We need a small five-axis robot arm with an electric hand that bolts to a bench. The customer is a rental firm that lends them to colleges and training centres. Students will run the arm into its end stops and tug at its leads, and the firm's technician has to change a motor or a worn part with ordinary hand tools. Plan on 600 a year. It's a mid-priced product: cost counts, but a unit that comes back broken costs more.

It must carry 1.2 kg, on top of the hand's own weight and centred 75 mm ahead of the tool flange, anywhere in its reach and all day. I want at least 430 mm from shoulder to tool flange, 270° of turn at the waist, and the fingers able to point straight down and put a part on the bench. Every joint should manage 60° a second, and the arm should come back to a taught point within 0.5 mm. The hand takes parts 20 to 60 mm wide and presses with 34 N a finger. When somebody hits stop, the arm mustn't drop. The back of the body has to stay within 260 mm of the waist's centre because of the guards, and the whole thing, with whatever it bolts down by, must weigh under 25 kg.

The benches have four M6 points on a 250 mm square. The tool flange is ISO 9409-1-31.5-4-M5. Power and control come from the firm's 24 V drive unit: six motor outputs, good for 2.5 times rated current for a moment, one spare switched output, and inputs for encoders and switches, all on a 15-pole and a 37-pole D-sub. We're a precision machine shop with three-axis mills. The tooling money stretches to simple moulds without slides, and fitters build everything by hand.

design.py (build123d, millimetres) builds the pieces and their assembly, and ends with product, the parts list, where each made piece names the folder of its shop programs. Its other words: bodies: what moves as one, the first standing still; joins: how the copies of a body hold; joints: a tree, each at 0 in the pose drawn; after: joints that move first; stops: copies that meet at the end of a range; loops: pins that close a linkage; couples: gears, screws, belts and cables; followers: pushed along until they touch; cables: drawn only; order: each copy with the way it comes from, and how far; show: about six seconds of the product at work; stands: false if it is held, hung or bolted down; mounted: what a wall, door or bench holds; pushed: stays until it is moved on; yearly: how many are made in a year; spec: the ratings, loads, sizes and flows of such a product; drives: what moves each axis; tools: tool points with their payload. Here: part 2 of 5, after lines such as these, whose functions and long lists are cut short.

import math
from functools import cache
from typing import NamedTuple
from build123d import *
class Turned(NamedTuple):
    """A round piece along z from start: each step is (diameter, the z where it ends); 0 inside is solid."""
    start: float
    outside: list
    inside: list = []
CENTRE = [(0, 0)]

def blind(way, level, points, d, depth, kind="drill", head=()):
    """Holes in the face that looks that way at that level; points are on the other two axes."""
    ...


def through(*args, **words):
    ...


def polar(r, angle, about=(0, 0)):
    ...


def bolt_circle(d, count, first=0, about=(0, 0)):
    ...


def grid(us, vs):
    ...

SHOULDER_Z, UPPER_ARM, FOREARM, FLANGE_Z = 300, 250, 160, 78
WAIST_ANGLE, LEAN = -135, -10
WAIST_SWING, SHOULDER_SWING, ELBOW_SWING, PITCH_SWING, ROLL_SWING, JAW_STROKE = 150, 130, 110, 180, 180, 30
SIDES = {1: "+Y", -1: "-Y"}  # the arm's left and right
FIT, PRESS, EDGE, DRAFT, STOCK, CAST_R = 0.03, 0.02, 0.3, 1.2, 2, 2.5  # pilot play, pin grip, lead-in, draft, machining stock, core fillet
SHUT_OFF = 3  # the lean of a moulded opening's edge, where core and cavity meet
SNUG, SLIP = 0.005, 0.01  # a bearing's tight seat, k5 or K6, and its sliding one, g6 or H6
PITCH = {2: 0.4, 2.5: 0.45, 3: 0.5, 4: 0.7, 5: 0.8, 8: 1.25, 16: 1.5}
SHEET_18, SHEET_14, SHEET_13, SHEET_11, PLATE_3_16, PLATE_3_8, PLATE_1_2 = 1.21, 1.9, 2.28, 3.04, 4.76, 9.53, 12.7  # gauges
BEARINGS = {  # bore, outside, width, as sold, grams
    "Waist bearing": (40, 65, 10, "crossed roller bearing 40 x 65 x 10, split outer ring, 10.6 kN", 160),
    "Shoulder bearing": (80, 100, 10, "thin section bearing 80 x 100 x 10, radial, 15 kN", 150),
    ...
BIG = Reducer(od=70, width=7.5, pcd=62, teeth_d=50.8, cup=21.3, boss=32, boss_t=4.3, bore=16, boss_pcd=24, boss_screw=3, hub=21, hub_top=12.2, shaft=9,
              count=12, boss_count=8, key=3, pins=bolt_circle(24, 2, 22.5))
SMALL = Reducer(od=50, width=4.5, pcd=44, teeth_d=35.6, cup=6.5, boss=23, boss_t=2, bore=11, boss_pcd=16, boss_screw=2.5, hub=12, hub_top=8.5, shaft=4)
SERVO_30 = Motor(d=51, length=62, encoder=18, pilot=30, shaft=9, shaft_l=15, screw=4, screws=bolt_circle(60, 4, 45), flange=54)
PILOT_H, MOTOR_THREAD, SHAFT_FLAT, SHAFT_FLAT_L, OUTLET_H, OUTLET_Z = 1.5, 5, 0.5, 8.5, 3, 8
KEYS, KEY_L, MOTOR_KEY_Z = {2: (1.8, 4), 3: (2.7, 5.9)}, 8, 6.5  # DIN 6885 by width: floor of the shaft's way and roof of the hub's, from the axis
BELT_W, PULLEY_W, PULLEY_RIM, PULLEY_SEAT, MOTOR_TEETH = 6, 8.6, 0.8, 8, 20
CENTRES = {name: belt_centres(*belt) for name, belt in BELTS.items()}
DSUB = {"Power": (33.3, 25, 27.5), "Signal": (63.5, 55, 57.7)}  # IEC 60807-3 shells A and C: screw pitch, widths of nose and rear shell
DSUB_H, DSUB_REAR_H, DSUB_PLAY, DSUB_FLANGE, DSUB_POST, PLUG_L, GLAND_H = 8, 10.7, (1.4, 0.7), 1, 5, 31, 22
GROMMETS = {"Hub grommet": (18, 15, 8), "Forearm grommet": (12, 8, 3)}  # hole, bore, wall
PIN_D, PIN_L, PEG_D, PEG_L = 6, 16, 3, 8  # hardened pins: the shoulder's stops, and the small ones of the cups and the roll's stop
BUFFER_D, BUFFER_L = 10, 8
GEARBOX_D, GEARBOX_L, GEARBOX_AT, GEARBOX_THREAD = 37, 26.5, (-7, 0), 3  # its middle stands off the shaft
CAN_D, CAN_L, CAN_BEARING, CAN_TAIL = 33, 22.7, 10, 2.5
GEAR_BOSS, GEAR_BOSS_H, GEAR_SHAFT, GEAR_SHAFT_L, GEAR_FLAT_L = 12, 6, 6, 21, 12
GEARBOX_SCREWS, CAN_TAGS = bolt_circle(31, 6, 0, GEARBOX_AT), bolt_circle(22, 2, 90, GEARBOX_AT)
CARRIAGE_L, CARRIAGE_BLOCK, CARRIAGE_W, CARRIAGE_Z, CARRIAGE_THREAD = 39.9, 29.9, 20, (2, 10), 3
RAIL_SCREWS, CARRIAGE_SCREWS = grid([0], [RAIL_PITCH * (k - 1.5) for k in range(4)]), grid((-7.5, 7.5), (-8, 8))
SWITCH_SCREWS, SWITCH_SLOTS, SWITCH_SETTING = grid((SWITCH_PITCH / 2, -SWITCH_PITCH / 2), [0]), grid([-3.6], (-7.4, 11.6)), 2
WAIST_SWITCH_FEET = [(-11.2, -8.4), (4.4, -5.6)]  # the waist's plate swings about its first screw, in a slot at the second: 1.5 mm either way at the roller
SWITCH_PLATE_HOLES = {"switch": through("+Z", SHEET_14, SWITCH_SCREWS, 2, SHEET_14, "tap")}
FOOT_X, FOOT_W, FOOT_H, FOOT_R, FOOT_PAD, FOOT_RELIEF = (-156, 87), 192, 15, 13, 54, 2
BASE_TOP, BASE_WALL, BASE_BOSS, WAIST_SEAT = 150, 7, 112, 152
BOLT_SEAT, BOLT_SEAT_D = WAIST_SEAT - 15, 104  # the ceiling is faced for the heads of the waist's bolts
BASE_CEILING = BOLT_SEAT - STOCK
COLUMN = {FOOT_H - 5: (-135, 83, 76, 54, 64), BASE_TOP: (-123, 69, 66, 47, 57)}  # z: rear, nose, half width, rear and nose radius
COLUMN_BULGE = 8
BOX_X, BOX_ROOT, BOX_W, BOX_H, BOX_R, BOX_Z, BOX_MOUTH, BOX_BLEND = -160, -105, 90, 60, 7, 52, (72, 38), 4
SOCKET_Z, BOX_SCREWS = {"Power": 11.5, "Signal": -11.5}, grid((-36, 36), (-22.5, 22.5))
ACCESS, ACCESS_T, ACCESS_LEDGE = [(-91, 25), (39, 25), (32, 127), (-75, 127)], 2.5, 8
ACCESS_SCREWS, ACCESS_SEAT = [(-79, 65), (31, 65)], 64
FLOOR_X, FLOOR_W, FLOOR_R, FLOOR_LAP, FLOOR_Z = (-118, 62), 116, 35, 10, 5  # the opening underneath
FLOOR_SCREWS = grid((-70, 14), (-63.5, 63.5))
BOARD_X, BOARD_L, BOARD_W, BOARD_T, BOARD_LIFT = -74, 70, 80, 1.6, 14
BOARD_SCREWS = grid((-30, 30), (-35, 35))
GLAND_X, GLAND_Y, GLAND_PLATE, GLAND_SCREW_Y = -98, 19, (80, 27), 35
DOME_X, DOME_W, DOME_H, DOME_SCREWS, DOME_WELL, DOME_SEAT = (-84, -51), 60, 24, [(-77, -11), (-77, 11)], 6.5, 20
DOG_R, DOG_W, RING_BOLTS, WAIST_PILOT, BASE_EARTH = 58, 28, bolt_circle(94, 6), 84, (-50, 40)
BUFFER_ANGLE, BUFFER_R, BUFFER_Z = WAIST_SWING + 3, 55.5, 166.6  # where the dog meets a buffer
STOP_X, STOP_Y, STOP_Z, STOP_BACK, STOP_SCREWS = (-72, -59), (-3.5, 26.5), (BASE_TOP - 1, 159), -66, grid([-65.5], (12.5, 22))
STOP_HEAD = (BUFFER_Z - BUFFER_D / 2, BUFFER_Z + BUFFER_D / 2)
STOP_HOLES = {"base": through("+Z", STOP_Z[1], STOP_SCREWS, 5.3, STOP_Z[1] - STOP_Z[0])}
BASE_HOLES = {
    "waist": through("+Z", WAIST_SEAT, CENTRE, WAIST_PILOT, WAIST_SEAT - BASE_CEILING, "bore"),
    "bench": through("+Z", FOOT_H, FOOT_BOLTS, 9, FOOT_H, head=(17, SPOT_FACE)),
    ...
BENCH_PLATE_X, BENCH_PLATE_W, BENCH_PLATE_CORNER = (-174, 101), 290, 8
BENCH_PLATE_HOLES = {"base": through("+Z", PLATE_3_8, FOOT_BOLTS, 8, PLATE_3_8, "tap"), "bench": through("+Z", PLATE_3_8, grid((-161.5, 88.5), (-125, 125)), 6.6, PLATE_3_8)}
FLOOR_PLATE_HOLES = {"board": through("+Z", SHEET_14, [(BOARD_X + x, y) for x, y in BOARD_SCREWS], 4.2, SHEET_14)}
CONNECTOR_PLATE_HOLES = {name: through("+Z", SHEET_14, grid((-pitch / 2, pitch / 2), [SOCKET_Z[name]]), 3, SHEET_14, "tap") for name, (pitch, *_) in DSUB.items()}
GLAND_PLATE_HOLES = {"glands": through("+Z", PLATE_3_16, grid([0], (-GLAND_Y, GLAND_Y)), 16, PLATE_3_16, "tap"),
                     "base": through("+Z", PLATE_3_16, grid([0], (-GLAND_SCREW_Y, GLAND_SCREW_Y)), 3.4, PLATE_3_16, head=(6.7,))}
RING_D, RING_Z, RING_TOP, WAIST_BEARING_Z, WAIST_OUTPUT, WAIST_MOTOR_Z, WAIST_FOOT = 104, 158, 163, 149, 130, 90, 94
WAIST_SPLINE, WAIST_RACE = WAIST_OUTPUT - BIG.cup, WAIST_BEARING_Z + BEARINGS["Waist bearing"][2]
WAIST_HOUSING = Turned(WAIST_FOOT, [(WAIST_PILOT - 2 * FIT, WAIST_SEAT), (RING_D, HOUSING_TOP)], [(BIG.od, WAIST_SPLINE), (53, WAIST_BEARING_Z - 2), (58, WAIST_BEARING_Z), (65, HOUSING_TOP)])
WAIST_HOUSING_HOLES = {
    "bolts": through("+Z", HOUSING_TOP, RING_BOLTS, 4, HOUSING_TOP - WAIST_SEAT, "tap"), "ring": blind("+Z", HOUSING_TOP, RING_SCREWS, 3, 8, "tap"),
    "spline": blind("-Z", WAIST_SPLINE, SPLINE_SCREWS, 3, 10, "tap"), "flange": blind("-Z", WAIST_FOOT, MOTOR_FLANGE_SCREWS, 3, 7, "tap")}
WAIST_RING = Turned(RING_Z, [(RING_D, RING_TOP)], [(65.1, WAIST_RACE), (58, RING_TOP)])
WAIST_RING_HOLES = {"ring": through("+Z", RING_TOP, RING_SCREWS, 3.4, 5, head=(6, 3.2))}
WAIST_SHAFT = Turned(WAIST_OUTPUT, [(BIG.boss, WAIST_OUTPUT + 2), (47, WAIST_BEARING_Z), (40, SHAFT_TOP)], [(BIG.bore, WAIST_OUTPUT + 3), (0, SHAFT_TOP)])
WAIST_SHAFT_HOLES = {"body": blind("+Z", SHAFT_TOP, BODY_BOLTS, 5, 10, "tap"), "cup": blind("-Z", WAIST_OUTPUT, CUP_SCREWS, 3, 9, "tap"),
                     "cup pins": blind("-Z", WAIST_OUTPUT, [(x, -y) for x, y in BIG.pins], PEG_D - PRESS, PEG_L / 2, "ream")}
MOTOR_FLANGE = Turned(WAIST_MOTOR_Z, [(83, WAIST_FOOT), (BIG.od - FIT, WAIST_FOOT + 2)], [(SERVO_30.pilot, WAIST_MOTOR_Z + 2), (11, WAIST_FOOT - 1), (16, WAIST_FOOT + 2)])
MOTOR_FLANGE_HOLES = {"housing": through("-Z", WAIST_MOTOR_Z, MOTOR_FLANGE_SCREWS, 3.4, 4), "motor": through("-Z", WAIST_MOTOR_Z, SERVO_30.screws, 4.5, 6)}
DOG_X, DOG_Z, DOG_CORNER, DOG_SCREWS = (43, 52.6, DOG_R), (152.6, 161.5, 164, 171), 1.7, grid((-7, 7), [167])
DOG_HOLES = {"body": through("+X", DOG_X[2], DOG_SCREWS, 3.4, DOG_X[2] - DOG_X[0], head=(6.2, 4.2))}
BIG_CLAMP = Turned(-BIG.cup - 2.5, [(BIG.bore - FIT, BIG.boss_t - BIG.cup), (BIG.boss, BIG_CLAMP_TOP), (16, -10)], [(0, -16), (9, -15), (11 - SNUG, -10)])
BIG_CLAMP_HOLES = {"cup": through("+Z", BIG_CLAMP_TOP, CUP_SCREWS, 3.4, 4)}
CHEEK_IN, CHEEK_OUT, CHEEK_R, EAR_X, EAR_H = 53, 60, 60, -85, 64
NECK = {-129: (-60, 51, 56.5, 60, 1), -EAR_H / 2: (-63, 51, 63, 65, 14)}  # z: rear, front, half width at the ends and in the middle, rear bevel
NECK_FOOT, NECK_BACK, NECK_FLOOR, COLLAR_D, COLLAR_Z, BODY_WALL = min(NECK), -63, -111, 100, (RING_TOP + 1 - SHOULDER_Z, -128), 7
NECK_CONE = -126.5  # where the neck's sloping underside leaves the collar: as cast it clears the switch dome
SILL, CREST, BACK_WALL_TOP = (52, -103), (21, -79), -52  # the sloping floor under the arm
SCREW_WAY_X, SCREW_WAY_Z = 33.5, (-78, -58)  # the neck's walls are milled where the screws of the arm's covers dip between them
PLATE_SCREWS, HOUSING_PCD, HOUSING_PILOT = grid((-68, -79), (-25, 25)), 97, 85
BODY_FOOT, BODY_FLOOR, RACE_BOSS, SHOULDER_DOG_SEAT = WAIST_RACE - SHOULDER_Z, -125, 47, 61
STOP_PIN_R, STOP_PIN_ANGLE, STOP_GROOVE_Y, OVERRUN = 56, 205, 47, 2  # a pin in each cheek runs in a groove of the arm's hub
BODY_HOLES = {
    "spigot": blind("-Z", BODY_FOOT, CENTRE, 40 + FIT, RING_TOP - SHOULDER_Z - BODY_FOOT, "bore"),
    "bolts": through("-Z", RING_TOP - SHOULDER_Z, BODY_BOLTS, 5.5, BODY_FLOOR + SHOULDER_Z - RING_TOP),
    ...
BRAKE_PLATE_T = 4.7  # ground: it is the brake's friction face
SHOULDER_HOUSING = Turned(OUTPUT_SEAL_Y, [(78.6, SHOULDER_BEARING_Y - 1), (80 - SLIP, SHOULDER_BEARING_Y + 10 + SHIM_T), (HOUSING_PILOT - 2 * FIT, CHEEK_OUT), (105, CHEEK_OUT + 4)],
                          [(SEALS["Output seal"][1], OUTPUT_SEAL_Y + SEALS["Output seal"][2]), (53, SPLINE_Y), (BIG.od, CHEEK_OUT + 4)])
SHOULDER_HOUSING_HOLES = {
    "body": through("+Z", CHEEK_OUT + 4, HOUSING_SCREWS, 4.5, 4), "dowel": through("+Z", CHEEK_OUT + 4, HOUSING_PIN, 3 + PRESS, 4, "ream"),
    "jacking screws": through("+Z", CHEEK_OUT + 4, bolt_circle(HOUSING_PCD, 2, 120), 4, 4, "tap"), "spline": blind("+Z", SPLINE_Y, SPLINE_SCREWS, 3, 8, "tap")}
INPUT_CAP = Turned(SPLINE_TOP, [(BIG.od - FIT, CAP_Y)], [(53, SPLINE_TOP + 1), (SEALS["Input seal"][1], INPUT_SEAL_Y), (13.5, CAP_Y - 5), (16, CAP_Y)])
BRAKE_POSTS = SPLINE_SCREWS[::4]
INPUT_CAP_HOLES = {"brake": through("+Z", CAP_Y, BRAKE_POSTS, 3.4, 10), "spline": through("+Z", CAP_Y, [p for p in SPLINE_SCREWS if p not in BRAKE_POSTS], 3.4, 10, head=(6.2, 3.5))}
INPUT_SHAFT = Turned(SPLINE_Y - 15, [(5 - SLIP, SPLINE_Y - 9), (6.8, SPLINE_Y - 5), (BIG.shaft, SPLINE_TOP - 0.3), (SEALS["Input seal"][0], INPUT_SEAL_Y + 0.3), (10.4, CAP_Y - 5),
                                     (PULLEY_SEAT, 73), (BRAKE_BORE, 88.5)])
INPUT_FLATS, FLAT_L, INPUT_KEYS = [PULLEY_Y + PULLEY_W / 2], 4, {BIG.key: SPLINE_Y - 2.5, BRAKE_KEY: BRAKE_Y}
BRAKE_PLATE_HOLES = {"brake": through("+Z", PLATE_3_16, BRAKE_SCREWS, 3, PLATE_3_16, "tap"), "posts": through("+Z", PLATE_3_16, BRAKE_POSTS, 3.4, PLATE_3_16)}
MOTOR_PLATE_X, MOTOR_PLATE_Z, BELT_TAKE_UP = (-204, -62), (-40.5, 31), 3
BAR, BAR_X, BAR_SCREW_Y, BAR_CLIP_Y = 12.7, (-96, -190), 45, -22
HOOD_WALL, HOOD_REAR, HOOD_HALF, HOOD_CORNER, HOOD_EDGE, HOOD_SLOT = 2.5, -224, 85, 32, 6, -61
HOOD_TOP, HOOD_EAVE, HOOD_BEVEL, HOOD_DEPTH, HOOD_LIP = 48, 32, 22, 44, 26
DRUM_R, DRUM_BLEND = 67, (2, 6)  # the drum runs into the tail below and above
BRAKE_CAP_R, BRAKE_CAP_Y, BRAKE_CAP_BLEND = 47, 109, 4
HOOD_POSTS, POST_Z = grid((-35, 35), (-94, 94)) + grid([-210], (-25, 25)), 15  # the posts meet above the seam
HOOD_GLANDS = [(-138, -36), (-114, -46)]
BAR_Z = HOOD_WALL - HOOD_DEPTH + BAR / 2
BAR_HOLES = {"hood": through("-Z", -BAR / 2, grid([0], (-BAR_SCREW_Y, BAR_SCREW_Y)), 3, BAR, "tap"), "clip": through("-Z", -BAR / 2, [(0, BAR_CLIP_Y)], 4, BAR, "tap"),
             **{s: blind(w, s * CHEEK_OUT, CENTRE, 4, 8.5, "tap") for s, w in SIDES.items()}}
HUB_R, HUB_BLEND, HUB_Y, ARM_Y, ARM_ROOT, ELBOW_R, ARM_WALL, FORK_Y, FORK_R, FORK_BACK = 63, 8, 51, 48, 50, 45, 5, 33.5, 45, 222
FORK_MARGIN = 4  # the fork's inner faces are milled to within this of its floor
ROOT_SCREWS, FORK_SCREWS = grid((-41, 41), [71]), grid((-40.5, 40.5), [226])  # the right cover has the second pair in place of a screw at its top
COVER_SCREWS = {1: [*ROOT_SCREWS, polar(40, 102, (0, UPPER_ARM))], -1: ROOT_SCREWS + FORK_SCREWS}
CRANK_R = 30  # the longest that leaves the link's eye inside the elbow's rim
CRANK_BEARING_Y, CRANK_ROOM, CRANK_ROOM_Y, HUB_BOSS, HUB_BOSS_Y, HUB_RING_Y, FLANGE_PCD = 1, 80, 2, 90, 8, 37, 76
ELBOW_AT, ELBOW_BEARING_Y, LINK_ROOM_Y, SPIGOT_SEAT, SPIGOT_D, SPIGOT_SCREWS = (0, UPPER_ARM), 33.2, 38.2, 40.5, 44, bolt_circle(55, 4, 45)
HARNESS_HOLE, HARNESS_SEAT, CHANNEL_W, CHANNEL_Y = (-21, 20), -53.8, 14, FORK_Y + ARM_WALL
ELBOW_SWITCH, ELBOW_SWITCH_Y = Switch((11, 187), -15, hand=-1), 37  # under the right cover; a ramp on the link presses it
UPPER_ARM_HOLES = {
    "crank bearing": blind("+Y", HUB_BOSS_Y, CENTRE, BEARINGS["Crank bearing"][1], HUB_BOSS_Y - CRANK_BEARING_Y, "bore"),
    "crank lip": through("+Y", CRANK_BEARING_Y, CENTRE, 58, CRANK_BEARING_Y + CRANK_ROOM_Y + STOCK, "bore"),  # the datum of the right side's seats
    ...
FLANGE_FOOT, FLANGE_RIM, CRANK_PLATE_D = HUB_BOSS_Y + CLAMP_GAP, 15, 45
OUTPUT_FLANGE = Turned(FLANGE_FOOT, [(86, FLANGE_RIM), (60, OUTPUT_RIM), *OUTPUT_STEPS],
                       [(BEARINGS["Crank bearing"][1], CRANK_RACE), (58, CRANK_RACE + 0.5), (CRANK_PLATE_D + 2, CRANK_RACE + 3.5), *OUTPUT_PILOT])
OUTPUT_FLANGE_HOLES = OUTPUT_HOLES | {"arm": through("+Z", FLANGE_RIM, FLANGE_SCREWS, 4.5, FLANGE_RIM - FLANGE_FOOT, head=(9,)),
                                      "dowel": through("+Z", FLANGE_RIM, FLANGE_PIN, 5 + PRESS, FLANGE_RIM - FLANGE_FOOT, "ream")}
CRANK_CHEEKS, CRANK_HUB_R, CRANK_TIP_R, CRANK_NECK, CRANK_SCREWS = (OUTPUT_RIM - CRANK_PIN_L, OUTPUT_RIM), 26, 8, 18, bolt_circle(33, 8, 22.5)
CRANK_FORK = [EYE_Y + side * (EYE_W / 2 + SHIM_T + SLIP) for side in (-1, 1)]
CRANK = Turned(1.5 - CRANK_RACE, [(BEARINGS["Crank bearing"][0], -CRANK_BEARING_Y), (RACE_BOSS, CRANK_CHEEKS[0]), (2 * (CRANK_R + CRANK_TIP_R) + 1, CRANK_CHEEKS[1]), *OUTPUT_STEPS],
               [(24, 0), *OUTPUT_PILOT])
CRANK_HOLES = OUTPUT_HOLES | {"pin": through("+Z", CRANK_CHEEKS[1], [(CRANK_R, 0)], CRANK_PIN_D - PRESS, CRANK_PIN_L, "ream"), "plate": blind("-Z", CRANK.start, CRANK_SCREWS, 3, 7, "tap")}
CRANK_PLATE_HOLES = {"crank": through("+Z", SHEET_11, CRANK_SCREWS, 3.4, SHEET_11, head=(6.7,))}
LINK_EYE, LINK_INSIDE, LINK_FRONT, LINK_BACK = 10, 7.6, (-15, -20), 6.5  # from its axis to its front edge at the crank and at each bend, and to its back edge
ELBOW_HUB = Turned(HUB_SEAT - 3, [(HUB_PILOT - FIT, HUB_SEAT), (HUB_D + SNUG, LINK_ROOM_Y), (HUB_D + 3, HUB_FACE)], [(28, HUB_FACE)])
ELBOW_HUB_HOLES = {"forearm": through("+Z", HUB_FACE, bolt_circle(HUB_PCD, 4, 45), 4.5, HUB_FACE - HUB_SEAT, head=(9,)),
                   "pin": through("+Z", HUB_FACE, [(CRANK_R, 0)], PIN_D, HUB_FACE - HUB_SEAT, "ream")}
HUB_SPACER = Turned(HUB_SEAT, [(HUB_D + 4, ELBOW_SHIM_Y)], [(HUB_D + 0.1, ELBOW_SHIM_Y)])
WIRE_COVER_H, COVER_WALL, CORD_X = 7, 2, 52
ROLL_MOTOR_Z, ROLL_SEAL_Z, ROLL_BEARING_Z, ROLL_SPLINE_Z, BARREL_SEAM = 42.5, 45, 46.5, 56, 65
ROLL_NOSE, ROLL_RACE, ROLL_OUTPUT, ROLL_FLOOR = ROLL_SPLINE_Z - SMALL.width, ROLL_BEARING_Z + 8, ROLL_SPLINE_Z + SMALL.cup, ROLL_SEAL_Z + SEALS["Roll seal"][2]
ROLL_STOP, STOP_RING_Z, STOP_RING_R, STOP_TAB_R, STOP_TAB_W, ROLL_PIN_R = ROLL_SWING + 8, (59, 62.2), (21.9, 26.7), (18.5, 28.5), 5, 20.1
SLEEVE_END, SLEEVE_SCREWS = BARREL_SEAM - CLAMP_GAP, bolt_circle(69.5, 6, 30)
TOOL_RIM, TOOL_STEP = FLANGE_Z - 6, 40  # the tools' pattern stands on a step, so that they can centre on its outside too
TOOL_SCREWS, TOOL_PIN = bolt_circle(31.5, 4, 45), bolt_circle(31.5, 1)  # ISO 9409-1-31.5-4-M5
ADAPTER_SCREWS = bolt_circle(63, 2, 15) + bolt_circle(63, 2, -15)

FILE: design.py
TOOL_FLANGE_HOLES = {  # all that open outward, but the sleeve's in the rim, are blind, so nothing reaches the reducer
    "tool": blind("+Z", FLANGE_Z, TOOL_SCREWS, 5, 5.5, "tap"), "pin": blind("+Z", FLANGE_Z, TOOL_PIN, 5 + PRESS, 5.5, "ream"),
    "hand": blind("+Z", TOOL_RIM, ADAPTER_SCREWS, 2.5, 5.3, "tap"),
    "cup": blind("-Z", ROLL_OUTPUT, bolt_circle(SMALL.boss_pcd, 6), 2.5, 5.2, "tap"), "stop": blind("-Z", ROLL_OUTPUT, [(-ROLL_PIN_R, 0)], PEG_D - PRESS, 5, "ream"),
    "sleeve": through("+Z", TOOL_RIM, SLEEVE_SCREWS, 2.2, TOOL_RIM - BARREL_SEAM, head=(3.9,))}

# ---- Hand, in the tool's frame: x toward its connector, y the way its jaws move
HAND_H, HAND_W, HAND_CORNER, ADAPTER_D, ADAPTER_T, HAND_SKIRT, HAND_BACK, HAND_FLOOR, HAND_FACE = 53.5, 71, 1.5, 70, 5.5, 80, 86, 92, 155
PILLAR_D, PILLAR_L, PILLAR_SEAT, FRONT_SPACER_L, MOTOR_ROOM, MOTOR_FLOOR, TAG_FLOOR = 7, 40, 1.5, 10, CAN_D + 2, FLANGE_Z + 2, FLANGE_Z - 0.5
GUIDE_Z, GUIDE_T, RAIL_EDGE, RAIL_X, CARRIAGE_Y = HAND_FLOOR - PILLAR_SEAT + PILLAR_L, 5.3, 1, 15.5, JAW_STROKE / 2
GUIDE_TOP, CAN_END = GUIDE_Z + GUIDE_T, GUIDE_Z - GEARBOX_L - CAN_L
RAIL_Z, FRONT_Z, FRONT_POST, FRONT_POST_Y = GUIDE_TOP - RAIL_EDGE, (GUIDE_TOP + FRONT_SPACER_L, 152.5), 16, 32
# The mesh is set by metal: the motor's boss in the guide's bore, each rail against an edge of the guide, each rack's lip against its carriage
MODULE, PINION_TEETH, BACKLASH, RACK_BAR, RACK_T, RACK_LIP, RACK_Y = 0.5, 20, 0.05, 4.763, 3.7, 0.75, (-1.2, JAW_STROKE + 1.2)
PINION_R, CARRIAGE_SIDE = MODULE * PINION_TEETH / 2, RAIL_X + CARRIAGE_W / 2
RACK_X, RACK_BACK, RACK_Z = PINION_R - MODULE, CARRIAGE_SIDE + RACK_LIP, RAIL_Z + CARRIAGE_Z[1]
RACK_TOP = RACK_Z + RACK_T
PINION_Z = (GUIDE_Z + GEAR_SHAFT_L - GEAR_FLAT_L, RACK_Z + 0.2, RACK_TOP - 0.2)
JAW_POST, JAW_Y, JAW_Z, JAW_W = (0.5, GEAR_SHAFT / 2 + 0.5, 5.5), (14, JAW_STROKE, 38), (155.5, 164, 195), 18
JAW_FOOT, JAW_SEAT = (3, FRONT_Z[1] - 0.5), RACK_Z + 5.5
JAW_ROOT_X, JAW_ROOT_Y, JAW_ROOT_R = 7.5, 26.5, 2.3  # past its last screw the post is thicker, and runs into the blade with a radius
JAW_SCREWS = [(RAIL_X + x, CARRIAGE_Y + y) for x, y in CARRIAGE_SCREWS]
GUIDE_SCREWS, FRONT_SCREWS = grid((-22.5, 22.5), (-31, 31)), grid([0], (-32.7, 32.7))
FINGER_Z, FINGER_W, FINGER_T, FINGER_SCREWS = (167, 196, 234), (20, 12), 5, grid((-4.5, 4.5), (174, 189))
HAND_SCREW_X, HAND_SCREW_Z, HAND_SOCKET_Z, HAND_NOTCH, OIL_HOLE, WINDOW_W, WINDOW_R = 4.5, (89, 148.5), 98, 47, (17, 149.5), 20, 0.8
HAND_BASE_HOLES = {
    "flange": through("+Z", HAND_BACK, ADAPTER_SCREWS, 2.9, HAND_BACK - TOOL_RIM, head=(5.3, 8.6)), "pin": through("+Z", FLANGE_Z + ADAPTER_T, TOOL_PIN, 5 - PRESS, ADAPTER_T, "ream"),
    "pillars": through("+Z", HAND_FLOOR, GUIDE_SCREWS, 3.4, HAND_FLOOR - HAND_BACK, head=(PILLAR_D + 0.1, PILLAR_SEAT)),
    **{s: blind(w, s * HAND_W / 2, grid((-HAND_SCREW_X, HAND_SCREW_X), HAND_SCREW_Z[:1]), 2.5, 5, "tap") for s, w in SIDES.items()}}
HAND_GUIDE_HOLES = {name: through("+Z", z, points, d, z - GUIDE_Z, kind) for name, z, points, d, kind in (
    ("boss", GUIDE_TOP, CENTRE, GEAR_BOSS + SLIP, "bore"), ("motor", GUIDE_TOP, GEARBOX_SCREWS[1::4], 3.4, "drill"), ("pillars", GUIDE_TOP, GUIDE_SCREWS, 3, "tap"),
    ("front", GUIDE_TOP, FRONT_SCREWS, 2.7, "drill"), ("rails", RAIL_Z, [(side * RAIL_X, y) for side in SIDES for _, y in RAIL_SCREWS], 3, "tap"))}
HAND_FRONT_HOLES = {
    "guide": blind("-Z", FRONT_Z[0], FRONT_SCREWS, 2.5, 6, "tap"),
    **{s: through(w, s * HAND_W / 2, grid((-HAND_SCREW_X, HAND_SCREW_X), HAND_SCREW_Z[1:]), 2.5, HAND_W / 2 - JAW_STROKE, "tap") for s, w in SIDES.items()}}
RACK_HOLES = {"jaw": through("-Z", RACK_Z, JAW_SCREWS, 3.3, RACK_T)}
JAW_HOLES = {"rack": through("+Z", JAW_Z[1], JAW_SCREWS, 3.2, JAW_Z[1] - RACK_TOP, head=(5.9, JAW_Z[1] - JAW_SEAT)), "finger": through("+Y", JAW_Y[2], FINGER_SCREWS, 3, 8, "tap")}
FINGER_HOLES = {"jaw": through("+Y", JAW_Y[2] + FINGER_T, FINGER_SCREWS, 3.4, FINGER_T)}
PINION = Turned(PINION_Z[0], [(8.6, PINION_Z[1]), (2 * (PINION_R + MODULE), PINION_Z[2])], [(GEAR_SHAFT - 2 * SHAFT_FLAT, PINION_Z[2])])


# ---- Features that many pieces share
CUT, KEEP = Mode.SUBTRACT, Mode.INTERSECT


def along_z(sketch, z0, z1, mode=Mode.ADD, taper=0):
    """Extrudes a sketch of (x, y) from z0 to z1; with taper it narrows toward z1."""
    face = Plane.XY.offset(z0) * sketch
    extrude([f if f.normal_at().Z * (z1 - z0) > 0 else -f for f in face.faces()], abs(z1 - z0), taper=taper, mode=mode)


def along_y(sketch, y0, y1, mode=Mode.ADD, taper=0):
    """Extrudes a sketch of (x, z) from y0 to y1."""
    add(prism(sketch, -y0, -y1, taper).rotate(Axis.X, 90), mode=mode)


def along_x(sketch, x0, x1, mode=Mode.ADD, taper=0):
    """Extrudes a sketch of (y, z) from x0 to x1."""
    add(Plane.YZ * prism(sketch, x0, x1, taper), mode=mode)


def prism(sketch, z0, z1, taper=0):
    with BuildPart() as solid:
        along_z(sketch, 0, abs(z1 - z0), taper=taper)
        if z1 < z0:
            mirror(about=Plane.XY, mode=Mode.REPLACE)
    return Pos(0, 0, z0) * solid.part


def discs(d, points=CENTRE):
    with BuildSketch() as sketch:
        with Locations(*points):
            Circle(d / 2)
    return sketch.sketch


def box(u0, u1, v0, v1, r=0):
    return outline([(u0, v0), (u1, v0), (u1, v1), (u0, v1)], r)


def outline(corners, r=0):
    """A polygon with its corners rounded by r, or by a corner's own third number."""
    points = [c[:2] for c in corners]
    clockwise = sum(a[0] * b[1] - a[1] * b[0] for a, b in zip(points, points[1:] + points[:1])) < 0
    with BuildSketch() as sketch:
        Polygon(*(points[::-1] if clockwise else points), align=None)
        for corner in corners:
            if radius := corner[2] if len(corner) > 2 else r:
                fillet(sketch.vertices().sort_by_distance((*corner[:2], 0))[0], radius)
    return sketch.sketch


def oval(r0, v0, r1, v1):
    """Two circles on the sketch's upright axis and the tangents between them."""
    lean = math.degrees(math.asin((r0 - r1) / (v1 - v0)))
    (a, b), (c, d) = polar(r0, lean, (0, v0)), polar(r1, lean, (0, v1))
    with BuildSketch() as sketch:
        with BuildLine():
            ThreePointArc((-a, b), (0, v0 - r0), (a, b))
            Line((a, b), (c, d))
            ThreePointArc((c, d), (0, v1 + r1), (-c, d))
            Line((-c, d), (-a, b))
        make_face()
    return sketch.sketch


def slots(length, width, points, turn=0):
    with BuildSketch() as sketch:
        with Locations(*points):
            SlotCenterToCenter(length, width, rotation=turn)
    return sketch.sketch


def grown(sketch, by):
    with BuildSketch() as larger:
        add(sketch)
        offset(amount=by)
    return larger.sketch


def spun(corners):
    """The solid that a section of (radius, z) sweeps about z."""
    with BuildPart() as solid:
        revolve(Plane.XZ * outline(corners), Axis.Z)
    return solid.part


def hole_section(h):
    """Half a hole's section from its mouth down; a blind hole ends in its drill's point."""
    r = h.d / 2
    mouth = [(r, 0.2)]
    if len(h.head) == 2:
        mouth = [(h.head[0] / 2, 1), (h.head[0] / 2, -h.head[1]), (r, -h.head[1])]
    elif h.head or h.kind == "bore":
        rim = h.head[0] / 2 if h.head else r + EDGE
        mouth = [(rim, 0.2), (rim, 0), (r, r - rim)]
    end = [(r, -h.depth), (0, -h.depth)]
    if h.through:
        end = [(r, -h.depth - 0.2), (0, -h.depth - 0.2)]
    elif h.kind in ("drill", "tap", "ream"):
        core, extra = pilot_drill(h)
        end = [(r, -h.depth), (core / 2, -h.depth)] * bool(extra) + [(core / 2, -h.depth - extra), (0, -h.depth - extra - 0.3 * core)]
    return [(0, mouth[0][1]), *mouth, *end]


def pilot_drill(h):
    """The drill that goes before a tap or reamer, and how much deeper."""
    if h.kind == "tap":
        return h.d - PITCH[h.d], 2 * PITCH[h.d]
    return (round(h.d - (0.2 if h.d < 13 else 0.5), 1), 1) if h.kind == "ream" else (h.d, 0)


def seats(h, lift=0):
    """A place over each hole, z outward: lift above its mouth, or above its counterbore's floor."""
    sunk = h.head[1] if len(h.head) == 2 else 0
    return [Plane(mouth + h.out * (lift - sunk), z_dir=h.out).location for mouth in h.mouths]


def drill(holes):
    for h in holes.values():
        tool = spun(hole_section(h))
        add([Plane(mouth, z_dir=h.out) * tool for mouth in h.mouths], mode=CUT)


def turned_section(piece):
    """The half section of a turned piece, with a lead-in chamfer on every outer corner."""
    def stairs(steps):
        starts = [piece.start] + [z for _, z in steps]
        return [p for (d, z1), z0 in zip(steps, starts) for p in ((d / 2, z0), (d / 2, z1))]
    corners = [Vector(p) for p in stairs(piece.outside) + stairs(piece.inside or [(0, piece.outside[-1][1])])[::-1]]
    section = []
    for before, p, after in zip(corners[-1:] + corners, corners, corners[1:] + corners[:1]):
        size = min(EDGE, 0.3 * (p - before).length, 0.3 * (after - p).length)
        outer = p.X > 0 and (p - before).cross(after - p).Z > 0
        section += [p + (q - p).normalized() * size for q in (before, after)] if outer else [p]
    return [(p.X, p.Y) for p in section]


def turned(piece, holes={}):
    with BuildPart() as part:
        revolve(Plane.XZ * outline(turned_section(piece)), Axis.Z)
        drill(holes)
    return part.part


def rim(builder, axis, level):
    """The edges that lie wholly at that level along the axis."""
    k = (Axis.X, Axis.Y, Axis.Z).index(axis)
    return [e for e in builder.edges() if all(abs(tuple(e @ t)[k] - level) < 0.01 for t in (0, 0.3, 1))]


# ---- Base
def column_plan(z, inset):
    rear, nose, half, rear_r, nose_r = COLUMN[z]
    rear, nose, half = rear + inset, nose - inset, half - inset
    end, widest = half - COLUMN_BULGE, (rear + nose) / 2
    with BuildSketch(Plane.XY.offset(z)) as plan:
        with BuildLine():
            ThreePointArc((rear, -end), (widest, -half), (nose, -end))
            Line((nose, -end), (nose, end))
            ThreePointArc((nose, end), (widest, half), (rear, end))
            Line((rear, end), (rear, -end))
        make_face()
        fillet(plan.vertices().group_by(Axis.X)[0], rear_r - inset)
        fillet(plan.vertices().group_by(Axis.X)[-1], nose_r - inset)
    return plan.sketch


@cache
def column(inset=0):
    with BuildPart() as solid:
        loft([column_plan(z, inset) for z in COLUMN], ruled=True)
    return solid.part


def floor_opening(lap=0):
    return box(FLOOR_X[0] - lap, FLOOR_X[1] + lap, -FLOOR_W / 2 - lap, FLOOR_W / 2 + lap, FLOOR_R + lap)


def access_outline(gap=0):
    return grown(outline(ACCESS, 3), gap) if gap else outline(ACCESS, 3)


def access_notches(width):
    """Each screw lies in a notch that runs out to the cover's edge."""
    return slots(12, width, [(x + way * 6, z) for (x, z), way in zip(ACCESS_SCREWS, (-1, 1))])


def box_section(x=BOX_ROOT):
    """The connector box narrows by its draft from its root inside the column."""
    more = 1 - (BOX_ROOT - x) * math.tan(math.radians(DRAFT))
    w, h = BOX_W / 2 + more, BOX_H / 2 + more
    return box(-w, w, BOX_Z - h, BOX_Z + h, BOX_R + more)


@cache
def base_skin():
    with BuildPart() as skin:
        along_z(box(*FOOT_X, -FOOT_W / 2, FOOT_W / 2, FOOT_R), -STOCK, FOOT_H, taper=2)
        fillet(rim(skin, Axis.Z, FOOT_H), 1.5)
        add(column())
        fillet(rim(skin, Axis.Z, BASE_TOP), 5)
        fillet([f for f in skin.faces() if f.inner_wires()][0].inner_wires()[0].edges(), 2.4)
        along_x(box_section(), BOX_ROOT, BOX_X - STOCK, taper=DRAFT)
        fillet(skin.edges(Select.NEW), BOX_BLEND)
        along_z(discs(BASE_BOSS), BASE_TOP - 1, WAIST_SEAT + STOCK, taper=5)
    return skin.part


@cache
def base_room():
    with BuildPart() as recesses:
        along_y(access_outline(0.5), -80, 80)
        add(column(ACCESS_T + 0.3), mode=CUT)
    with BuildPart() as room:
        add(column(BASE_WALL))
        along_z(discs(400), FOOT_H, BASE_TOP - BASE_WALL, KEEP)
        fillet(rim(room, Axis.Z, BASE_TOP - BASE_WALL), CAST_R)
        along_z(discs(BASE_BOSS), BASE_CEILING, BASE_TOP, CUT)
        along_z(box(STOP_X[0], -40, 6, STOP_Y[1] + 2, 4), BASE_CEILING, BASE_TOP, CUT)
        along_y(grown(grown(outline(ACCESS), -ACCESS_LEDGE - 6), 6), -80, 80)
        for side in SIDES:
            along_y(discs(21, ACCESS_SCREWS), side * (ACCESS_SEAT - 9), side * 90, CUT)
            along_y(access_notches(11.5) & access_outline(0.5), side * ACCESS_SEAT, side * 80)
        along_y(box(BASE_EARTH[0] - 4.5, BASE_EARTH[0] + 4.5, FOOT_H - 3, BASE_EARTH[1] + 4, 2), -59, -70, CUT)  # the earth's tab, behind the right cover
        add(recesses.part)
        along_z(discs(BASE_HOLES["waist"].d - 2 * STOCK), BASE_CEILING - 1, WAIST_SEAT + 2 * STOCK)
        along_x(box(-BOX_MOUTH[0] / 2, BOX_MOUTH[0] / 2, BOX_Z - BOX_MOUTH[1] / 2, BOX_Z + BOX_MOUTH[1] / 2, 6), BOX_X - 2 * STOCK, -100)
        along_z(floor_opening(), 0, FOOT_H + 1)
        along_z(floor_opening(FLOOR_LAP + 1), -2 * STOCK, FLOOR_Z)
    return room.part


def foot_reliefs():
    return [box(FOOT_X[0] + FOOT_PAD, FOOT_X[1] - FOOT_PAD, -FOOT_W / 2 - 25, FOOT_W / 2 + 25),
            box(FOOT_X[0] - 25, FOOT_X[1] + 25, FOOT_PAD - FOOT_W / 2, FOOT_W / 2 - FOOT_PAD)]


def stop_foot(play=0):
    return box(STOP_X[0] - play, STOP_X[1] + play, STOP_Y[0] - play, STOP_Y[1] + play, 3.3 + play)


def make_base():
    with BuildPart() as base:
        add(base_skin())
        add(base_room(), mode=CUT)
        along_z(discs(500), 0, WAIST_SEAT, KEEP)
        along_x(discs(400), BOX_X - 10, BOX_X, CUT)
        for relief in foot_reliefs():
            along_z(relief, 0, FOOT_RELIEF, CUT)
        along_z(stop_foot(FIT), STOP_Z[0], BASE_TOP, CUT)
        along_z(discs(BOLT_SEAT_D), BASE_CEILING, BOLT_SEAT, CUT)
        drill(BASE_HOLES)
    return base.part


def bench_plate_outline():
    with BuildSketch() as plan:
        add(box(*BENCH_PLATE_X, -BENCH_PLATE_W / 2, BENCH_PLATE_W / 2))
        chamfer(plan.vertices(), BENCH_PLATE_CORNER)
    return plan.sketch


def make_bench_plate():
    with BuildPart() as plate:
        along_z(bench_plate_outline(), 0, PLATE_3_8)
        chamfer(rim(plate, Axis.Z, PLATE_3_8), EDGE)
        drill(BENCH_PLATE_HOLES)
    return plate.part


def make_right_access_cover():
    with BuildPart() as cover:
        along_y(access_outline(), -55, -85)
        add(column(ACCESS_T), mode=CUT)
        along_y(access_notches(10.4), -75, -ACCESS_SEAT, taper=1)
        along_y(access_outline(), -55, -85, KEEP)
        add(column(), mode=KEEP)
        along_y(access_notches(6.8), -75, -ACCESS_SEAT - 2, CUT, taper=1)
        along_y(discs(3.4, ACCESS_SCREWS), -75, -55, CUT)
    return cover.part


def make_left_access_cover():
    with BuildPart() as cover:
        add(make_right_access_cover())
        mirror(about=Plane.XZ, mode=Mode.REPLACE)
    return cover.part


def make_floor_plate():
    with BuildPart() as plate:
        along_z(floor_opening(FLOOR_LAP), 0, SHEET_14)
        along_z(discs(3.4, FLOOR_SCREWS), 0, SHEET_14, CUT)
        drill(FLOOR_PLATE_HOLES)
    return plate.part


def make_junction_board():
    with BuildPart() as board:
        along_z(box(-BOARD_L / 2, BOARD_L / 2, -BOARD_W / 2, BOARD_W / 2), 0, BOARD_T)
        along_z(discs(3.2, BOARD_SCREWS), 0, BOARD_T, CUT)
    return board.part


def make_connector_plate():
    with BuildPart() as plate:
        along_z(box(3 - BOX_W / 2, BOX_W / 2 - 3, 3 - BOX_H / 2, BOX_H / 2 - 3, 5), 0, SHEET_14)
        along_z(discs(3.4, BOX_SCREWS), 0, SHEET_14, CUT)
        for name, (*_, shell) in DSUB.items():
            w, h = (shell + DSUB_PLAY[0]) / 2, (DSUB_REAR_H + DSUB_PLAY[1]) / 2
            along_z(box(-w, w, SOCKET_Z[name] - h, SOCKET_Z[name] + h, 1), 0, SHEET_14, CUT)
        drill(CONNECTOR_PLATE_HOLES)
    return plate.part


def make_gland_plate():
    with BuildPart() as plate:
        with BuildSketch():
            SlotOverall(*GLAND_PLATE, rotation=90)
        extrude(amount=PLATE_3_16)
        drill(GLAND_PLATE_HOLES)
    return plate.part


def dome_form(inset):
    half = DOME_W / 2 - inset
    with BuildPart() as form:
        along_z(outline([(DOME_X[0] + inset, -half, 16 - inset), (DOME_X[1] + inset, -half), (DOME_X[1] + inset, half), (DOME_X[0] + inset, half, 16 - inset)]), 0, DOME_H - inset, taper=DRAFT)
        fillet([e for e in rim(form, Axis.Z, DOME_H - inset) if e.center().X < DOME_X[1] - 3], 3.5 - inset)
    return form.part


def dome_opening():
    with BuildPart() as opening:
        along_z(discs(123.4), 0, DOME_H - COVER_WALL, taper=SHUT_OFF)  # the dog's way
        along_z(discs(RING_D + 8.5), 0, DOME_H, taper=SHUT_OFF)
    return opening.part


def dome_wells(wall=0):
    """The screws' heads lie sunk in the roof."""
    return prism(discs(DOME_WELL + 1.5 * wall, DOME_SCREWS), DOME_H + 1 - wall, DOME_SEAT - wall, DRAFT)


def make_switch_dome():
    with BuildPart() as dome:
        add(dome_form(0))
        add(dome_form(COVER_WALL), mode=CUT)
        add(dome_opening(), mode=CUT)
        add(dome_wells(COVER_WALL))
        screw_posts(DOME_SCREWS, DOME_H)
        add(dome_wells(), mode=CUT)
    return dome.part

def screw_posts(points, height, foot=0):
    """Hollow posts from a cover's roof down to what it is screwed to."""
    add(prism(discs(6.8, points), height - COVER_WALL + 0.5, foot, 0.6))
    add(prism(discs(3.9, points), foot, height + 1, 0.6), mode=CUT)


# ---- Waist
def make_waist_housing():
    return turned(WAIST_HOUSING, WAIST_HOUSING_HOLES)


def make_waist_ring():
    return turned(WAIST_RING, WAIST_RING_HOLES)


def make_waist_shaft():
    return turned(WAIST_SHAFT, WAIST_SHAFT_HOLES)


def make_motor_flange():
    return turned(MOTOR_FLANGE, MOTOR_FLANGE_HOLES)


def make_large_cup_clamp():
    return turned(BIG_CLAMP, BIG_CLAMP_HOLES)


def dog_plan(front, play=0):
    """The dog's head is keyed in a slot of the body's collar."""
    half = DOG_W / 2 + play
    return outline([(DOG_X[0], -half, DOG_CORNER), (front, -half), (front, half), (DOG_X[0], half, DOG_CORNER)])


def make_waist_dog(holes=DOG_HOLES):
    (seat, inner, outer), (low, head, step, top) = DOG_X, DOG_Z
    (x, y), half = polar(outer, 10.5), DOG_W / 2
    with BuildSketch() as cam:  # a land about the waist's axis, with a ramp at each end
        with BuildLine():
            ThreePointArc((x, -y), (outer, 0), (x, y))
            Polyline((x, y), (inner + 1.4, half), (inner, half), (inner, -half), (inner + 1.4, -half), (x, -y))
        make_face()
    with BuildPart() as dog:
        along_z(dog_plan(outer), head, top)
        along_z(box(seat, inner, -half, half), head, step, CUT)
        along_z(cam.sketch, low, head)
        drill(holes)
    return dog.part


def buffer_seat(across=0):
    """A point on the stop's left face, so far from the buffer's axis."""
    return polar(DOG_W / 2 + BUFFER_L, BUFFER_ANGLE + 90, polar(BUFFER_R + across, BUFFER_ANGLE))


def stop_wedge():
    near, far = buffer_seat(-BUFFER_D / 2), buffer_seat(BUFFER_D / 2)
    half = [near, far, (STOP_BACK, far[1])]
    return outline(half + [(x, -y) for x, y in half[::-1]])


def make_waist_stop():
    with BuildPart() as stop:
        along_z(stop_foot(), *STOP_Z)
        along_z(stop_wedge() & stop_foot(), STOP_Z[1], BUFFER_Z)
        along_z(stop_wedge(), *STOP_HEAD)
        drill(STOP_HOLES)
    return stop.part


def make_switch_plate():
    with BuildPart() as plate:
        along_z(outline([(-7.6, -12.2), (0.4, -12.2), (0.4, -3), (7.6, -3), (7.6, 3), (0.4, 3), (0.4, 16.4), (-7.6, 16.4)], 1), 0, SHEET_14)
        along_z(slots(SWITCH_SETTING, 3.2, SWITCH_SLOTS, 90), 0, SHEET_14, CUT)
        drill(SWITCH_PLATE_HOLES)
    return plate.part


def make_waist_switch_plate():
    pivot, slot = WAIST_SWITCH_FEET
    with BuildPart() as plate:
        along_z(outline([(8, 3), (-7, 3), (-17.5, -12, 3), (-7.6, -12, 3), (-7.6, -6), (-5, -3), (0.8, -3), (0.8, -10.2), (8, -10.2)], 1), 0, SHEET_14)
        along_z(discs(3.2, [pivot]), 0, SHEET_14, CUT)
        along_z(slots(SWITCH_SETTING, 3.2, [slot], 100), 0, SHEET_14, CUT)
        drill(SWITCH_PLATE_HOLES)
    return plate.part


# ---- Body
def neck_plan(z):
    rear, front, end, middle, bevel = NECK[z]
    with BuildSketch(Plane.XY.offset(z)) as plan:
        with BuildLine():
            ThreePointArc((front - 4, -end), (front, 0), (front - 4, end))
            ThreePointArc((front - 4, end), (-5, middle), (rear + 1.5 + bevel, end))
            Polyline((rear + 1.5 + bevel, end), (rear + 1.5, end - bevel), (rear, 0), (rear + 1.5, bevel - end), (rear + 1.5 + bevel, -end))
            ThreePointArc((rear + 1.5 + bevel, -end), (-5, -middle), (front - 4, -end))
        make_face()
        fillet(plan.vertices().group_by(Axis.X)[-1], 3)
    return plan.sketch


def cheek_face():
    """What is faced on each cheek for the reducer housing and the motor plate."""
    with BuildSketch() as face:
        Circle(55)
        add(box(EAR_X - 15, CHEEK_R + 15, -EAR_H / 2 - 10, CHEEK_R + 15))
    return face.sketch


@cache
def body_skin():
    with BuildSketch() as cheek:
        Circle(CHEEK_R + 1)
        add(box(EAR_X - 1, 0, -EAR_H / 2 - 2, EAR_H / 2 + 1, 6))
    with BuildPart() as skin:
        loft([neck_plan(z) for z in NECK], ruled=True)
        add(spun([(0, NECK_CONE), (COLLAR_D / 2 - 1, NECK_CONE), (100, NECK_CONE + 20), (100, 0), (0, 0)]), mode=KEEP)
        for side in SIDES:
            along_y(cheek.sketch, 0, side * (CHEEK_OUT + STOCK), taper=DRAFT)
        for d, low in ((COLLAR_D, COLLAR_Z[0] - STOCK), (RACE_BOSS + 2 * STOCK, WAIST_RACE - SHOULDER_Z - STOCK)):
            along_z(discs(d), low - 2, NECK_FOOT + 4)
            rise = d / 2 * math.tan(math.radians(DRAFT))  # the stock underneath carries the draft
            along_x(outline([(-d, low + rise), (0, low - rise), (d, low + rise), (d, low - 3), (-d, low - 3)]), -d, d, CUT)
    return skin.part


def screw_way():
    return box(SCREW_WAY_X, CHEEK_R, *SCREW_WAY_Z)


@cache
def body_room():
    back, top = NECK_BACK, CHEEK_R + 5
    with BuildPart() as room:
        along_y(outline([(top, SILL[1] - 8), SILL, CREST, (CREST[0] - 2, CREST[1] - 7.5), (SILL[0] - 12, SILL[1] - 1), (SILL[0] - 12, NECK_FLOOR),
                         (back + BODY_WALL + 1, NECK_FLOOR, 5), (back + BODY_WALL + 1, BACK_WALL_TOP - 6), (back + 3, BACK_WALL_TOP),
                         (EAR_X - 5, BACK_WALL_TOP), (EAR_X - 5, top), (top, top)], 3), -CHEEK_IN, CHEEK_IN)
        fillet(rim(room, Axis.Y, CHEEK_IN) + rim(room, Axis.Y, -CHEEK_IN), CAST_R)
        add(prism(discs(80), NECK_FLOOR + 1, BODY_FLOOR + STOCK, 10))
        for side in SIDES:
            along_y(screw_way(), side * (CHEEK_IN - STOCK), side * CHEEK_IN, CUT)  # stock
    return room.part


def make_body():
    foot = BODY_FOOT
    with BuildPart() as body:
        add(body_skin())
        add(body_room(), mode=CUT)
        for side in SIDES:
            along_y(cheek_face(), side * CHEEK_OUT, side * 70, CUT)
        add(spun([(0, foot), (RACE_BOSS / 2, foot), (RACE_BOSS / 2, COLLAR_Z[0]), (60, COLLAR_Z[0]), (60, foot - 5), (0, foot - 5)]), mode=CUT)
        along_z(dog_plan(60, FIT), *COLLAR_Z, CUT)
        along_y(screw_way(), -CHEEK_IN, CHEEK_IN, CUT)
        drill(BODY_HOLES)
    return body.part


def make_shoulder_housing():
    return turned(SHOULDER_HOUSING, SHOULDER_HOUSING_HOLES)


def make_input_cap():
    return turned(INPUT_CAP, INPUT_CAP_HOLES)


def make_input_retainer():
    """Its three arms lie under the brake's spacers."""
    with BuildPart() as plate:
        with BuildSketch() as star:
            Circle(14)
            with PolarLocations(BIG.pcd / 4, len(BRAKE_POSTS)):
                SlotCenterToCenter(BIG.pcd / 2, 7.4)
            Circle(13.5 / 2, mode=CUT)
            add(discs(3.2, BRAKE_POSTS), mode=CUT)
        extrude(star.sketch, SHEET_18)
    return plate.part


def flats(d, heights):
    for z in heights:
        along_y(box(-d, d, z - FLAT_L / 2, z + FLAT_L / 2), d / 2 - SHAFT_FLAT, d, CUT)


def keyway(width, start):
    return oval(width / 2, start + width / 2, width / 2, start + KEY_L - width / 2)


def make_input_shaft():
    with BuildPart() as shaft:
        add(turned(INPUT_SHAFT))
        flats(PULLEY_SEAT, INPUT_FLATS)
        for width, start in INPUT_KEYS.items():
            along_y(keyway(width, start), *KEYS[width], CUT)
    return shaft.part


def make_brake_plate():
    with BuildPart() as plate:
        along_z(discs(BIG.od + 2), 0, BRAKE_PLATE_T)
        along_z(discs(12), 0, BRAKE_PLATE_T, CUT)
        drill(BRAKE_PLATE_HOLES)
    return plate.part


def make_motor_plate():
    """Either side's plate: it has slots for both motors' places."""
    with BuildPart() as plate:
        with BuildSketch():
            add(box(*MOTOR_PLATE_X, *MOTOR_PLATE_Z, 6))
            add(discs(4.5, PLATE_SCREWS + grid(BAR_X, [BAR_Z])), mode=CUT)
            with Locations((-CENTRES["Shoulder"], 0), (-CENTRES["Elbow"], 0)):
                SlotCenterToCenter(BELT_TAKE_UP, SERVO_30.pilot + 0.4, mode=CUT)
                with Locations(*SERVO_30.screws):
                    SlotCenterToCenter(BELT_TAKE_UP, 4.4, mode=CUT)
        extrude(amount=SHEET_11)
    return plate.part


def make_cross_bar():
    with BuildPart() as bar:
        Box(BAR, 2 * CHEEK_OUT, BAR)
        drill(BAR_HOLES)
    return bar.part


# ---- Hood: both halves are drawn from their parting face up
def hood_plan(z, inset):
    inset += z * math.tan(math.radians(DRAFT))
    half, r = HOOD_HALF - inset, max(HOOD_CORNER - inset, 8)
    return Plane.XY.offset(z) * outline([(0, -half), (0, half), (HOOD_REAR + inset, half, r), (HOOD_REAR + inset, -half, r)])


@cache
def hood_form(upper, wall):
    """A half hood's outside, or with wall the room in it. Drum and tail share one flat flank."""
    rows = [(0, wall), (HOOD_EAVE - wall / 2, wall), (HOOD_TOP - wall, HOOD_BEVEL + wall / 3)] if upper else [(0, wall), (HOOD_DEPTH - wall, wall)]
    half = HOOD_HALF - wall
    crown = polar(DRUM_R + 1, 90 + DRAFT, (half, 0))
    with BuildPart() as drum:
        along_y(discs(2 * (DRUM_R - wall)), -half - 1, half + 1)
        along_x(outline([(-half, 0), (half, 0), crown, (-crown[0], crown[1])]), -100, 100, KEEP)
    cap = spun([(0, half - 5), (BRAKE_CAP_R + 1.2 - wall, half - 5), (BRAKE_CAP_R - wall, BRAKE_CAP_Y - wall, 4.5 - wall), (0, BRAKE_CAP_Y - wall)])
    with BuildPart() as caps:
        add(cap.rotate(Axis.Z, 90).rotate(Axis.X, -90).rotate(Axis((0, HOOD_HALF, 0), (1, 0, 0)), 0.8))  # leaning in for draft
        along_z(box(-100, 100, 20, 150), 0, 100, KEEP)
        mirror(about=Plane.XZ)
    with BuildPart() as form:
        loft([hood_plan(*row) for row in rows], ruled=True)
        if upper:
            fillet([e for e in rim(form, Axis.Z, rows[2][0]) if e.center().X < -1], HOOD_EDGE - wall)
        add(drum.part)
        fillet([e for e in form.edges(Select.NEW) if e.center().Z > rows[1][0] - 0.01 and e.bounding_box().size.Y > 2], DRUM_BLEND[upper] + wall)
        fillet([e for e in form.edges() if e.center().Z > 1 and e.center().X > -20 and abs(e.center().Y) > half - 2], HOOD_EDGE - wall)
        add(caps.part)
        fillet([e for e in form.edges(Select.NEW) if e.center().Z > 1], BRAKE_CAP_BLEND + wall)
    return form.part


def arm_slot(upper):
    """The opening for the arm above and for the neck below, wider away from the parting."""
    with BuildPart() as slot:
        add(prism(box(HOOD_SLOT - 0.5, 90, -CHEEK_IN - 1, CHEEK_IN + 1, 3), 75, -1, 0.7))
        if not upper:
            add(prism(box(NECK_BACK - 2.5, 90, -67, 67, 3), 75, HOOD_LIP, 0.7))
    return slot.part


def hood_posts(upper, d):
    with BuildPart() as posts:
        add(hood_form(upper, HOOD_WALL / 2))
        along_z(discs(d, HOOD_POSTS), -POST_Z, 1)
        add(prism(discs(d, HOOD_POSTS), 50, POST_Z if upper else -POST_Z, 0.6), mode=KEEP)
    return posts.part


def make_upper_hood():
    with BuildPart() as pins:
        along_z(discs(2.4, HOOD_POSTS), POST_Z, HOOD_TOP, taper=0.5)
        add(hood_form(True, HOOD_WALL), mode=KEEP)
    with BuildPart() as hood:
        add(hood_form(True, 0))
        add(hood_form(True, HOOD_WALL), mode=CUT)
        add(arm_slot(True), mode=CUT)
        add(hood_posts(True, 6.8))
        add(pins.part, mode=CUT)
    return hood.part


def screw_wells():
    return prism(discs(7.4, HOOD_POSTS), 50, HOOD_WALL - POST_Z, 0.6)


def make_lower_hood():
    with BuildPart() as hood:
        add(hood_form(False, 0))
        add(hood_form(False, HOOD_WALL), mode=CUT)
        add(arm_slot(False), mode=CUT)
        add(hood_posts(False, 11))
        add(screw_wells(), mode=CUT)
        along_z(discs(3.2, HOOD_POSTS), -POST_Z, 0, CUT)
        along_z(discs(3.4, grid(BAR_X, (-BAR_SCREW_Y, BAR_SCREW_Y))), HOOD_DEPTH - 5, HOOD_DEPTH, CUT)
        along_z(discs(16.4, [(x, -y) for x, y in HOOD_GLANDS]), HOOD_DEPTH - 5, HOOD_DEPTH, CUT)
    return hood.part


# ---- Upper arm
def arm_outline(inset=0):
    return oval(ARM_ROOT - inset, 0, ELBOW_R - inset, UPPER_ARM)


def fork_gap(grow=0):
    """The forearm's room through the elbow's whole swing."""
    r, low = FORK_R + grow, -ELBOW_SWING
    touch = polar(r, low, (0, UPPER_ARM))
    sill = polar(80, low + 90, touch)
    with BuildSketch() as gap:
        add(discs(2 * r, [(0, UPPER_ARM)]))
        add(outline([touch, sill, (sill[0], UPPER_ARM + 55), (-55, UPPER_ARM + 55), (-55, FORK_BACK - grow), (touch[0], FORK_BACK - grow)]))
    return gap.sketch


@cache
def upper_arm_skin():
    with BuildSketch() as flank:
        add(arm_outline())
        Circle(HUB_R - 0.2)
        fillet([v for v in flank.vertices() if 1 < v.Y < HUB_R], HUB_BLEND)
    with BuildPart() as skin:
        for side in SIDES:
            along_y(flank.sketch, 0, side * (ARM_Y + STOCK), taper=DRAFT)
            along_y(discs(2 * HUB_R), 0, side * (HUB_Y + STOCK), taper=DRAFT)
    return skin.part


@cache
def upper_arm_room():
    with BuildSketch() as pocket:
        add(arm_outline(ARM_WALL + 0.5))
        add(box(-60, 60, 0, UPPER_ARM), mode=KEEP)
    with BuildSketch() as mouth:
        add(pocket.sketch)
        add(discs(11, ROOT_SCREWS), mode=CUT)
        Circle(HUB_R - 1, mode=CUT)
    with BuildSketch() as web:
        add(pocket.sketch)
        Circle(HUB_R - 7)
        add(fork_gap(ARM_WALL), mode=CUT)
        add(box(-60, 60, FORK_BACK - 2 * ARM_WALL, UPPER_ARM), mode=CUT)
    with BuildPart() as room:
        along_y(web.sketch, ARM_WALL / 2, HUB_RING_Y)
        fillet(rim(room, Axis.Y, ARM_WALL / 2), CAST_R)
        along_y(mouth.sketch, HUB_RING_Y, 56)
        along_y(discs(94), HUB_RING_Y, 56)
        along_y(fork_gap(ARM_WALL), HUB_RING_Y, FORK_Y + ARM_WALL, CUT)
        mirror(about=Plane.XZ)
        along_y(fork_gap(ARM_WALL) & link_way(), -FORK_Y, -LINK_ROOM_Y - STOCK, CUT)  # stock
        along_y(discs(82, [ELBOW_AT]), 0, SPIGOT_SEAT + STOCK, CUT)
        along_y(discs(HUB_BOSS), 0, HUB_BOSS_Y + STOCK, CUT, taper=3)
        along_y(discs(CRANK_ROOM), 0, -CRANK_ROOM_Y - STOCK, CUT)
        along_y(discs(9, FORK_SCREWS), -FORK_Y, -56, CUT)
        along_y(discs(UPPER_ARM_HOLES["crank lip"].d - 2 * STOCK), -ARM_WALL, HUB_BOSS_Y + 2 * STOCK)
        along_y(discs(44, [(0, 95), (0, 155)]), -ARM_WALL, ARM_WALL)
        along_z(discs(24, [HARNESS_HOLE]), HARNESS_SEAT + GROMMETS["Hub grommet"][2], -HUB_R, CUT)
        along_y(box(6, 50, 157, 200, 4), 6 - ELBOW_SWITCH_Y, -CHANNEL_Y, CUT)  # the switch's shelf
        along_y(fork_gap(), -FORK_Y, FORK_Y)
        for side in SIDES:
            along_y(fork_gap(-FORK_MARGIN), side * (FORK_Y - STOCK), side * FORK_Y, CUT)  # stock
        along_y(discs(BEARINGS["Elbow bearing"][1] - 2 * STOCK, [ELBOW_AT]), -56, 0)
        along_y(discs(SPIGOT_D - 2 * STOCK, [ELBOW_AT]), 0, 56)
        along_y(discs(64, [ELBOW_AT]), SPIGOT_SEAT + STOCK, 56)
    return room.part


def cover_seat():
    with BuildSketch() as seat:
        add(arm_outline(-12))
        Circle(HUB_R, mode=CUT)
    return seat.sketch


def stop_groove():
    """It ends just beyond each end of the shoulder's range."""
    home = STOP_PIN_ANGLE + LEAN
    play = math.degrees(0.3 / STOP_PIN_R)
    with BuildSketch() as groove:
        SlotArc(Edge.make_three_point_arc(*[polar(STOP_PIN_R, home + a) for a in (play - OVERRUN, SHOULDER_SWING / 2, SHOULDER_SWING + OVERRUN - play)]), PIN_D + 0.6)
    return groove.sketch


def link_way():
    return box(-CRANK_R - LINK_BACK - 1, 24, 184, UPPER_ARM - 10, 7)


def switch_shelf():
    return box(0, 31, 152, 194, 7)


def harness_channel():
    return box(-CHANNEL_W / 2, CHANNEL_W / 2, UPPER_ARM - 50, UPPER_ARM)


def make_upper_arm():
    with BuildPart() as arm:
        add(upper_arm_skin())
        add(upper_arm_room(), mode=CUT)
        along_y(discs(800), -HUB_Y, HUB_Y, KEEP)
        for side in SIDES:
            along_y(cover_seat(), side * ARM_Y, side * 60, CUT)
            along_y(stop_groove(), side * STOP_GROOVE_Y, side * HUB_Y, CUT)
        along_y(discs(HUB_BOSS), HUB_BOSS_Y, HUB_BOSS_Y + STOCK, CUT)
        along_y(fork_gap(-FORK_MARGIN), -FORK_Y, FORK_Y, CUT)
        along_y(link_way(), -LINK_ROOM_Y, -ARM_Y, CUT)
        along_y(switch_shelf(), -ELBOW_SWITCH_Y, -ARM_Y, CUT)
        along_y(harness_channel(), CHANNEL_Y, ARM_Y, CUT)
        drill(UPPER_ARM_HOLES)
    return arm.part


def arm_cover(side):
    with BuildPart() as cover:
        with BuildSketch() as plate:
            add(arm_outline(1.8))
            Circle(HUB_R + 0.5, mode=CUT)
            fillet(plate.vertices().group_by(Axis.Y)[0], 1.5)
            add(discs(3.4, COVER_SCREWS[side]), mode=CUT)
        extrude(amount=SHEET_13)
    return cover.part


def make_arm_cover():
    return arm_cover(1)


def make_link_cover():
    return arm_cover(-1)


def make_output_flange():
    return turned(OUTPUT_FLANGE, OUTPUT_FLANGE_HOLES)


def crank_cheek():
    return oval(CRANK_HUB_R, 0, CRANK_TIP_R, CRANK_R).rotate(Axis.Z, -90)


def make_crank():
    with BuildPart() as crank:
        add(turned(CRANK, CRANK_HOLES))
        add(tube(CRANK_NECK, CRANK_ROOM, CRANK_FORK[1] - CRANK_FORK[0], CRANK_FORK[0]), mode=CUT)
        along_z(discs(CRANK_ROOM) - crank_cheek(), *CRANK_CHEEKS, CUT)
    return crank.part


def make_crank_plate():
    with BuildPart() as plate:
        along_z(discs(CRANK_PLATE_D), 0, SHEET_11)
        drill(CRANK_PLATE_HOLES)
    return plate.part


def make_elbow_hub():
    return turned(ELBOW_HUB, ELBOW_HUB_HOLES)


def make_hub_spacer():
    return turned(HUB_SPACER)


def spigot_channel():
    return box(-CHANNEL_W / 2, CHANNEL_W / 2, 0, 42)
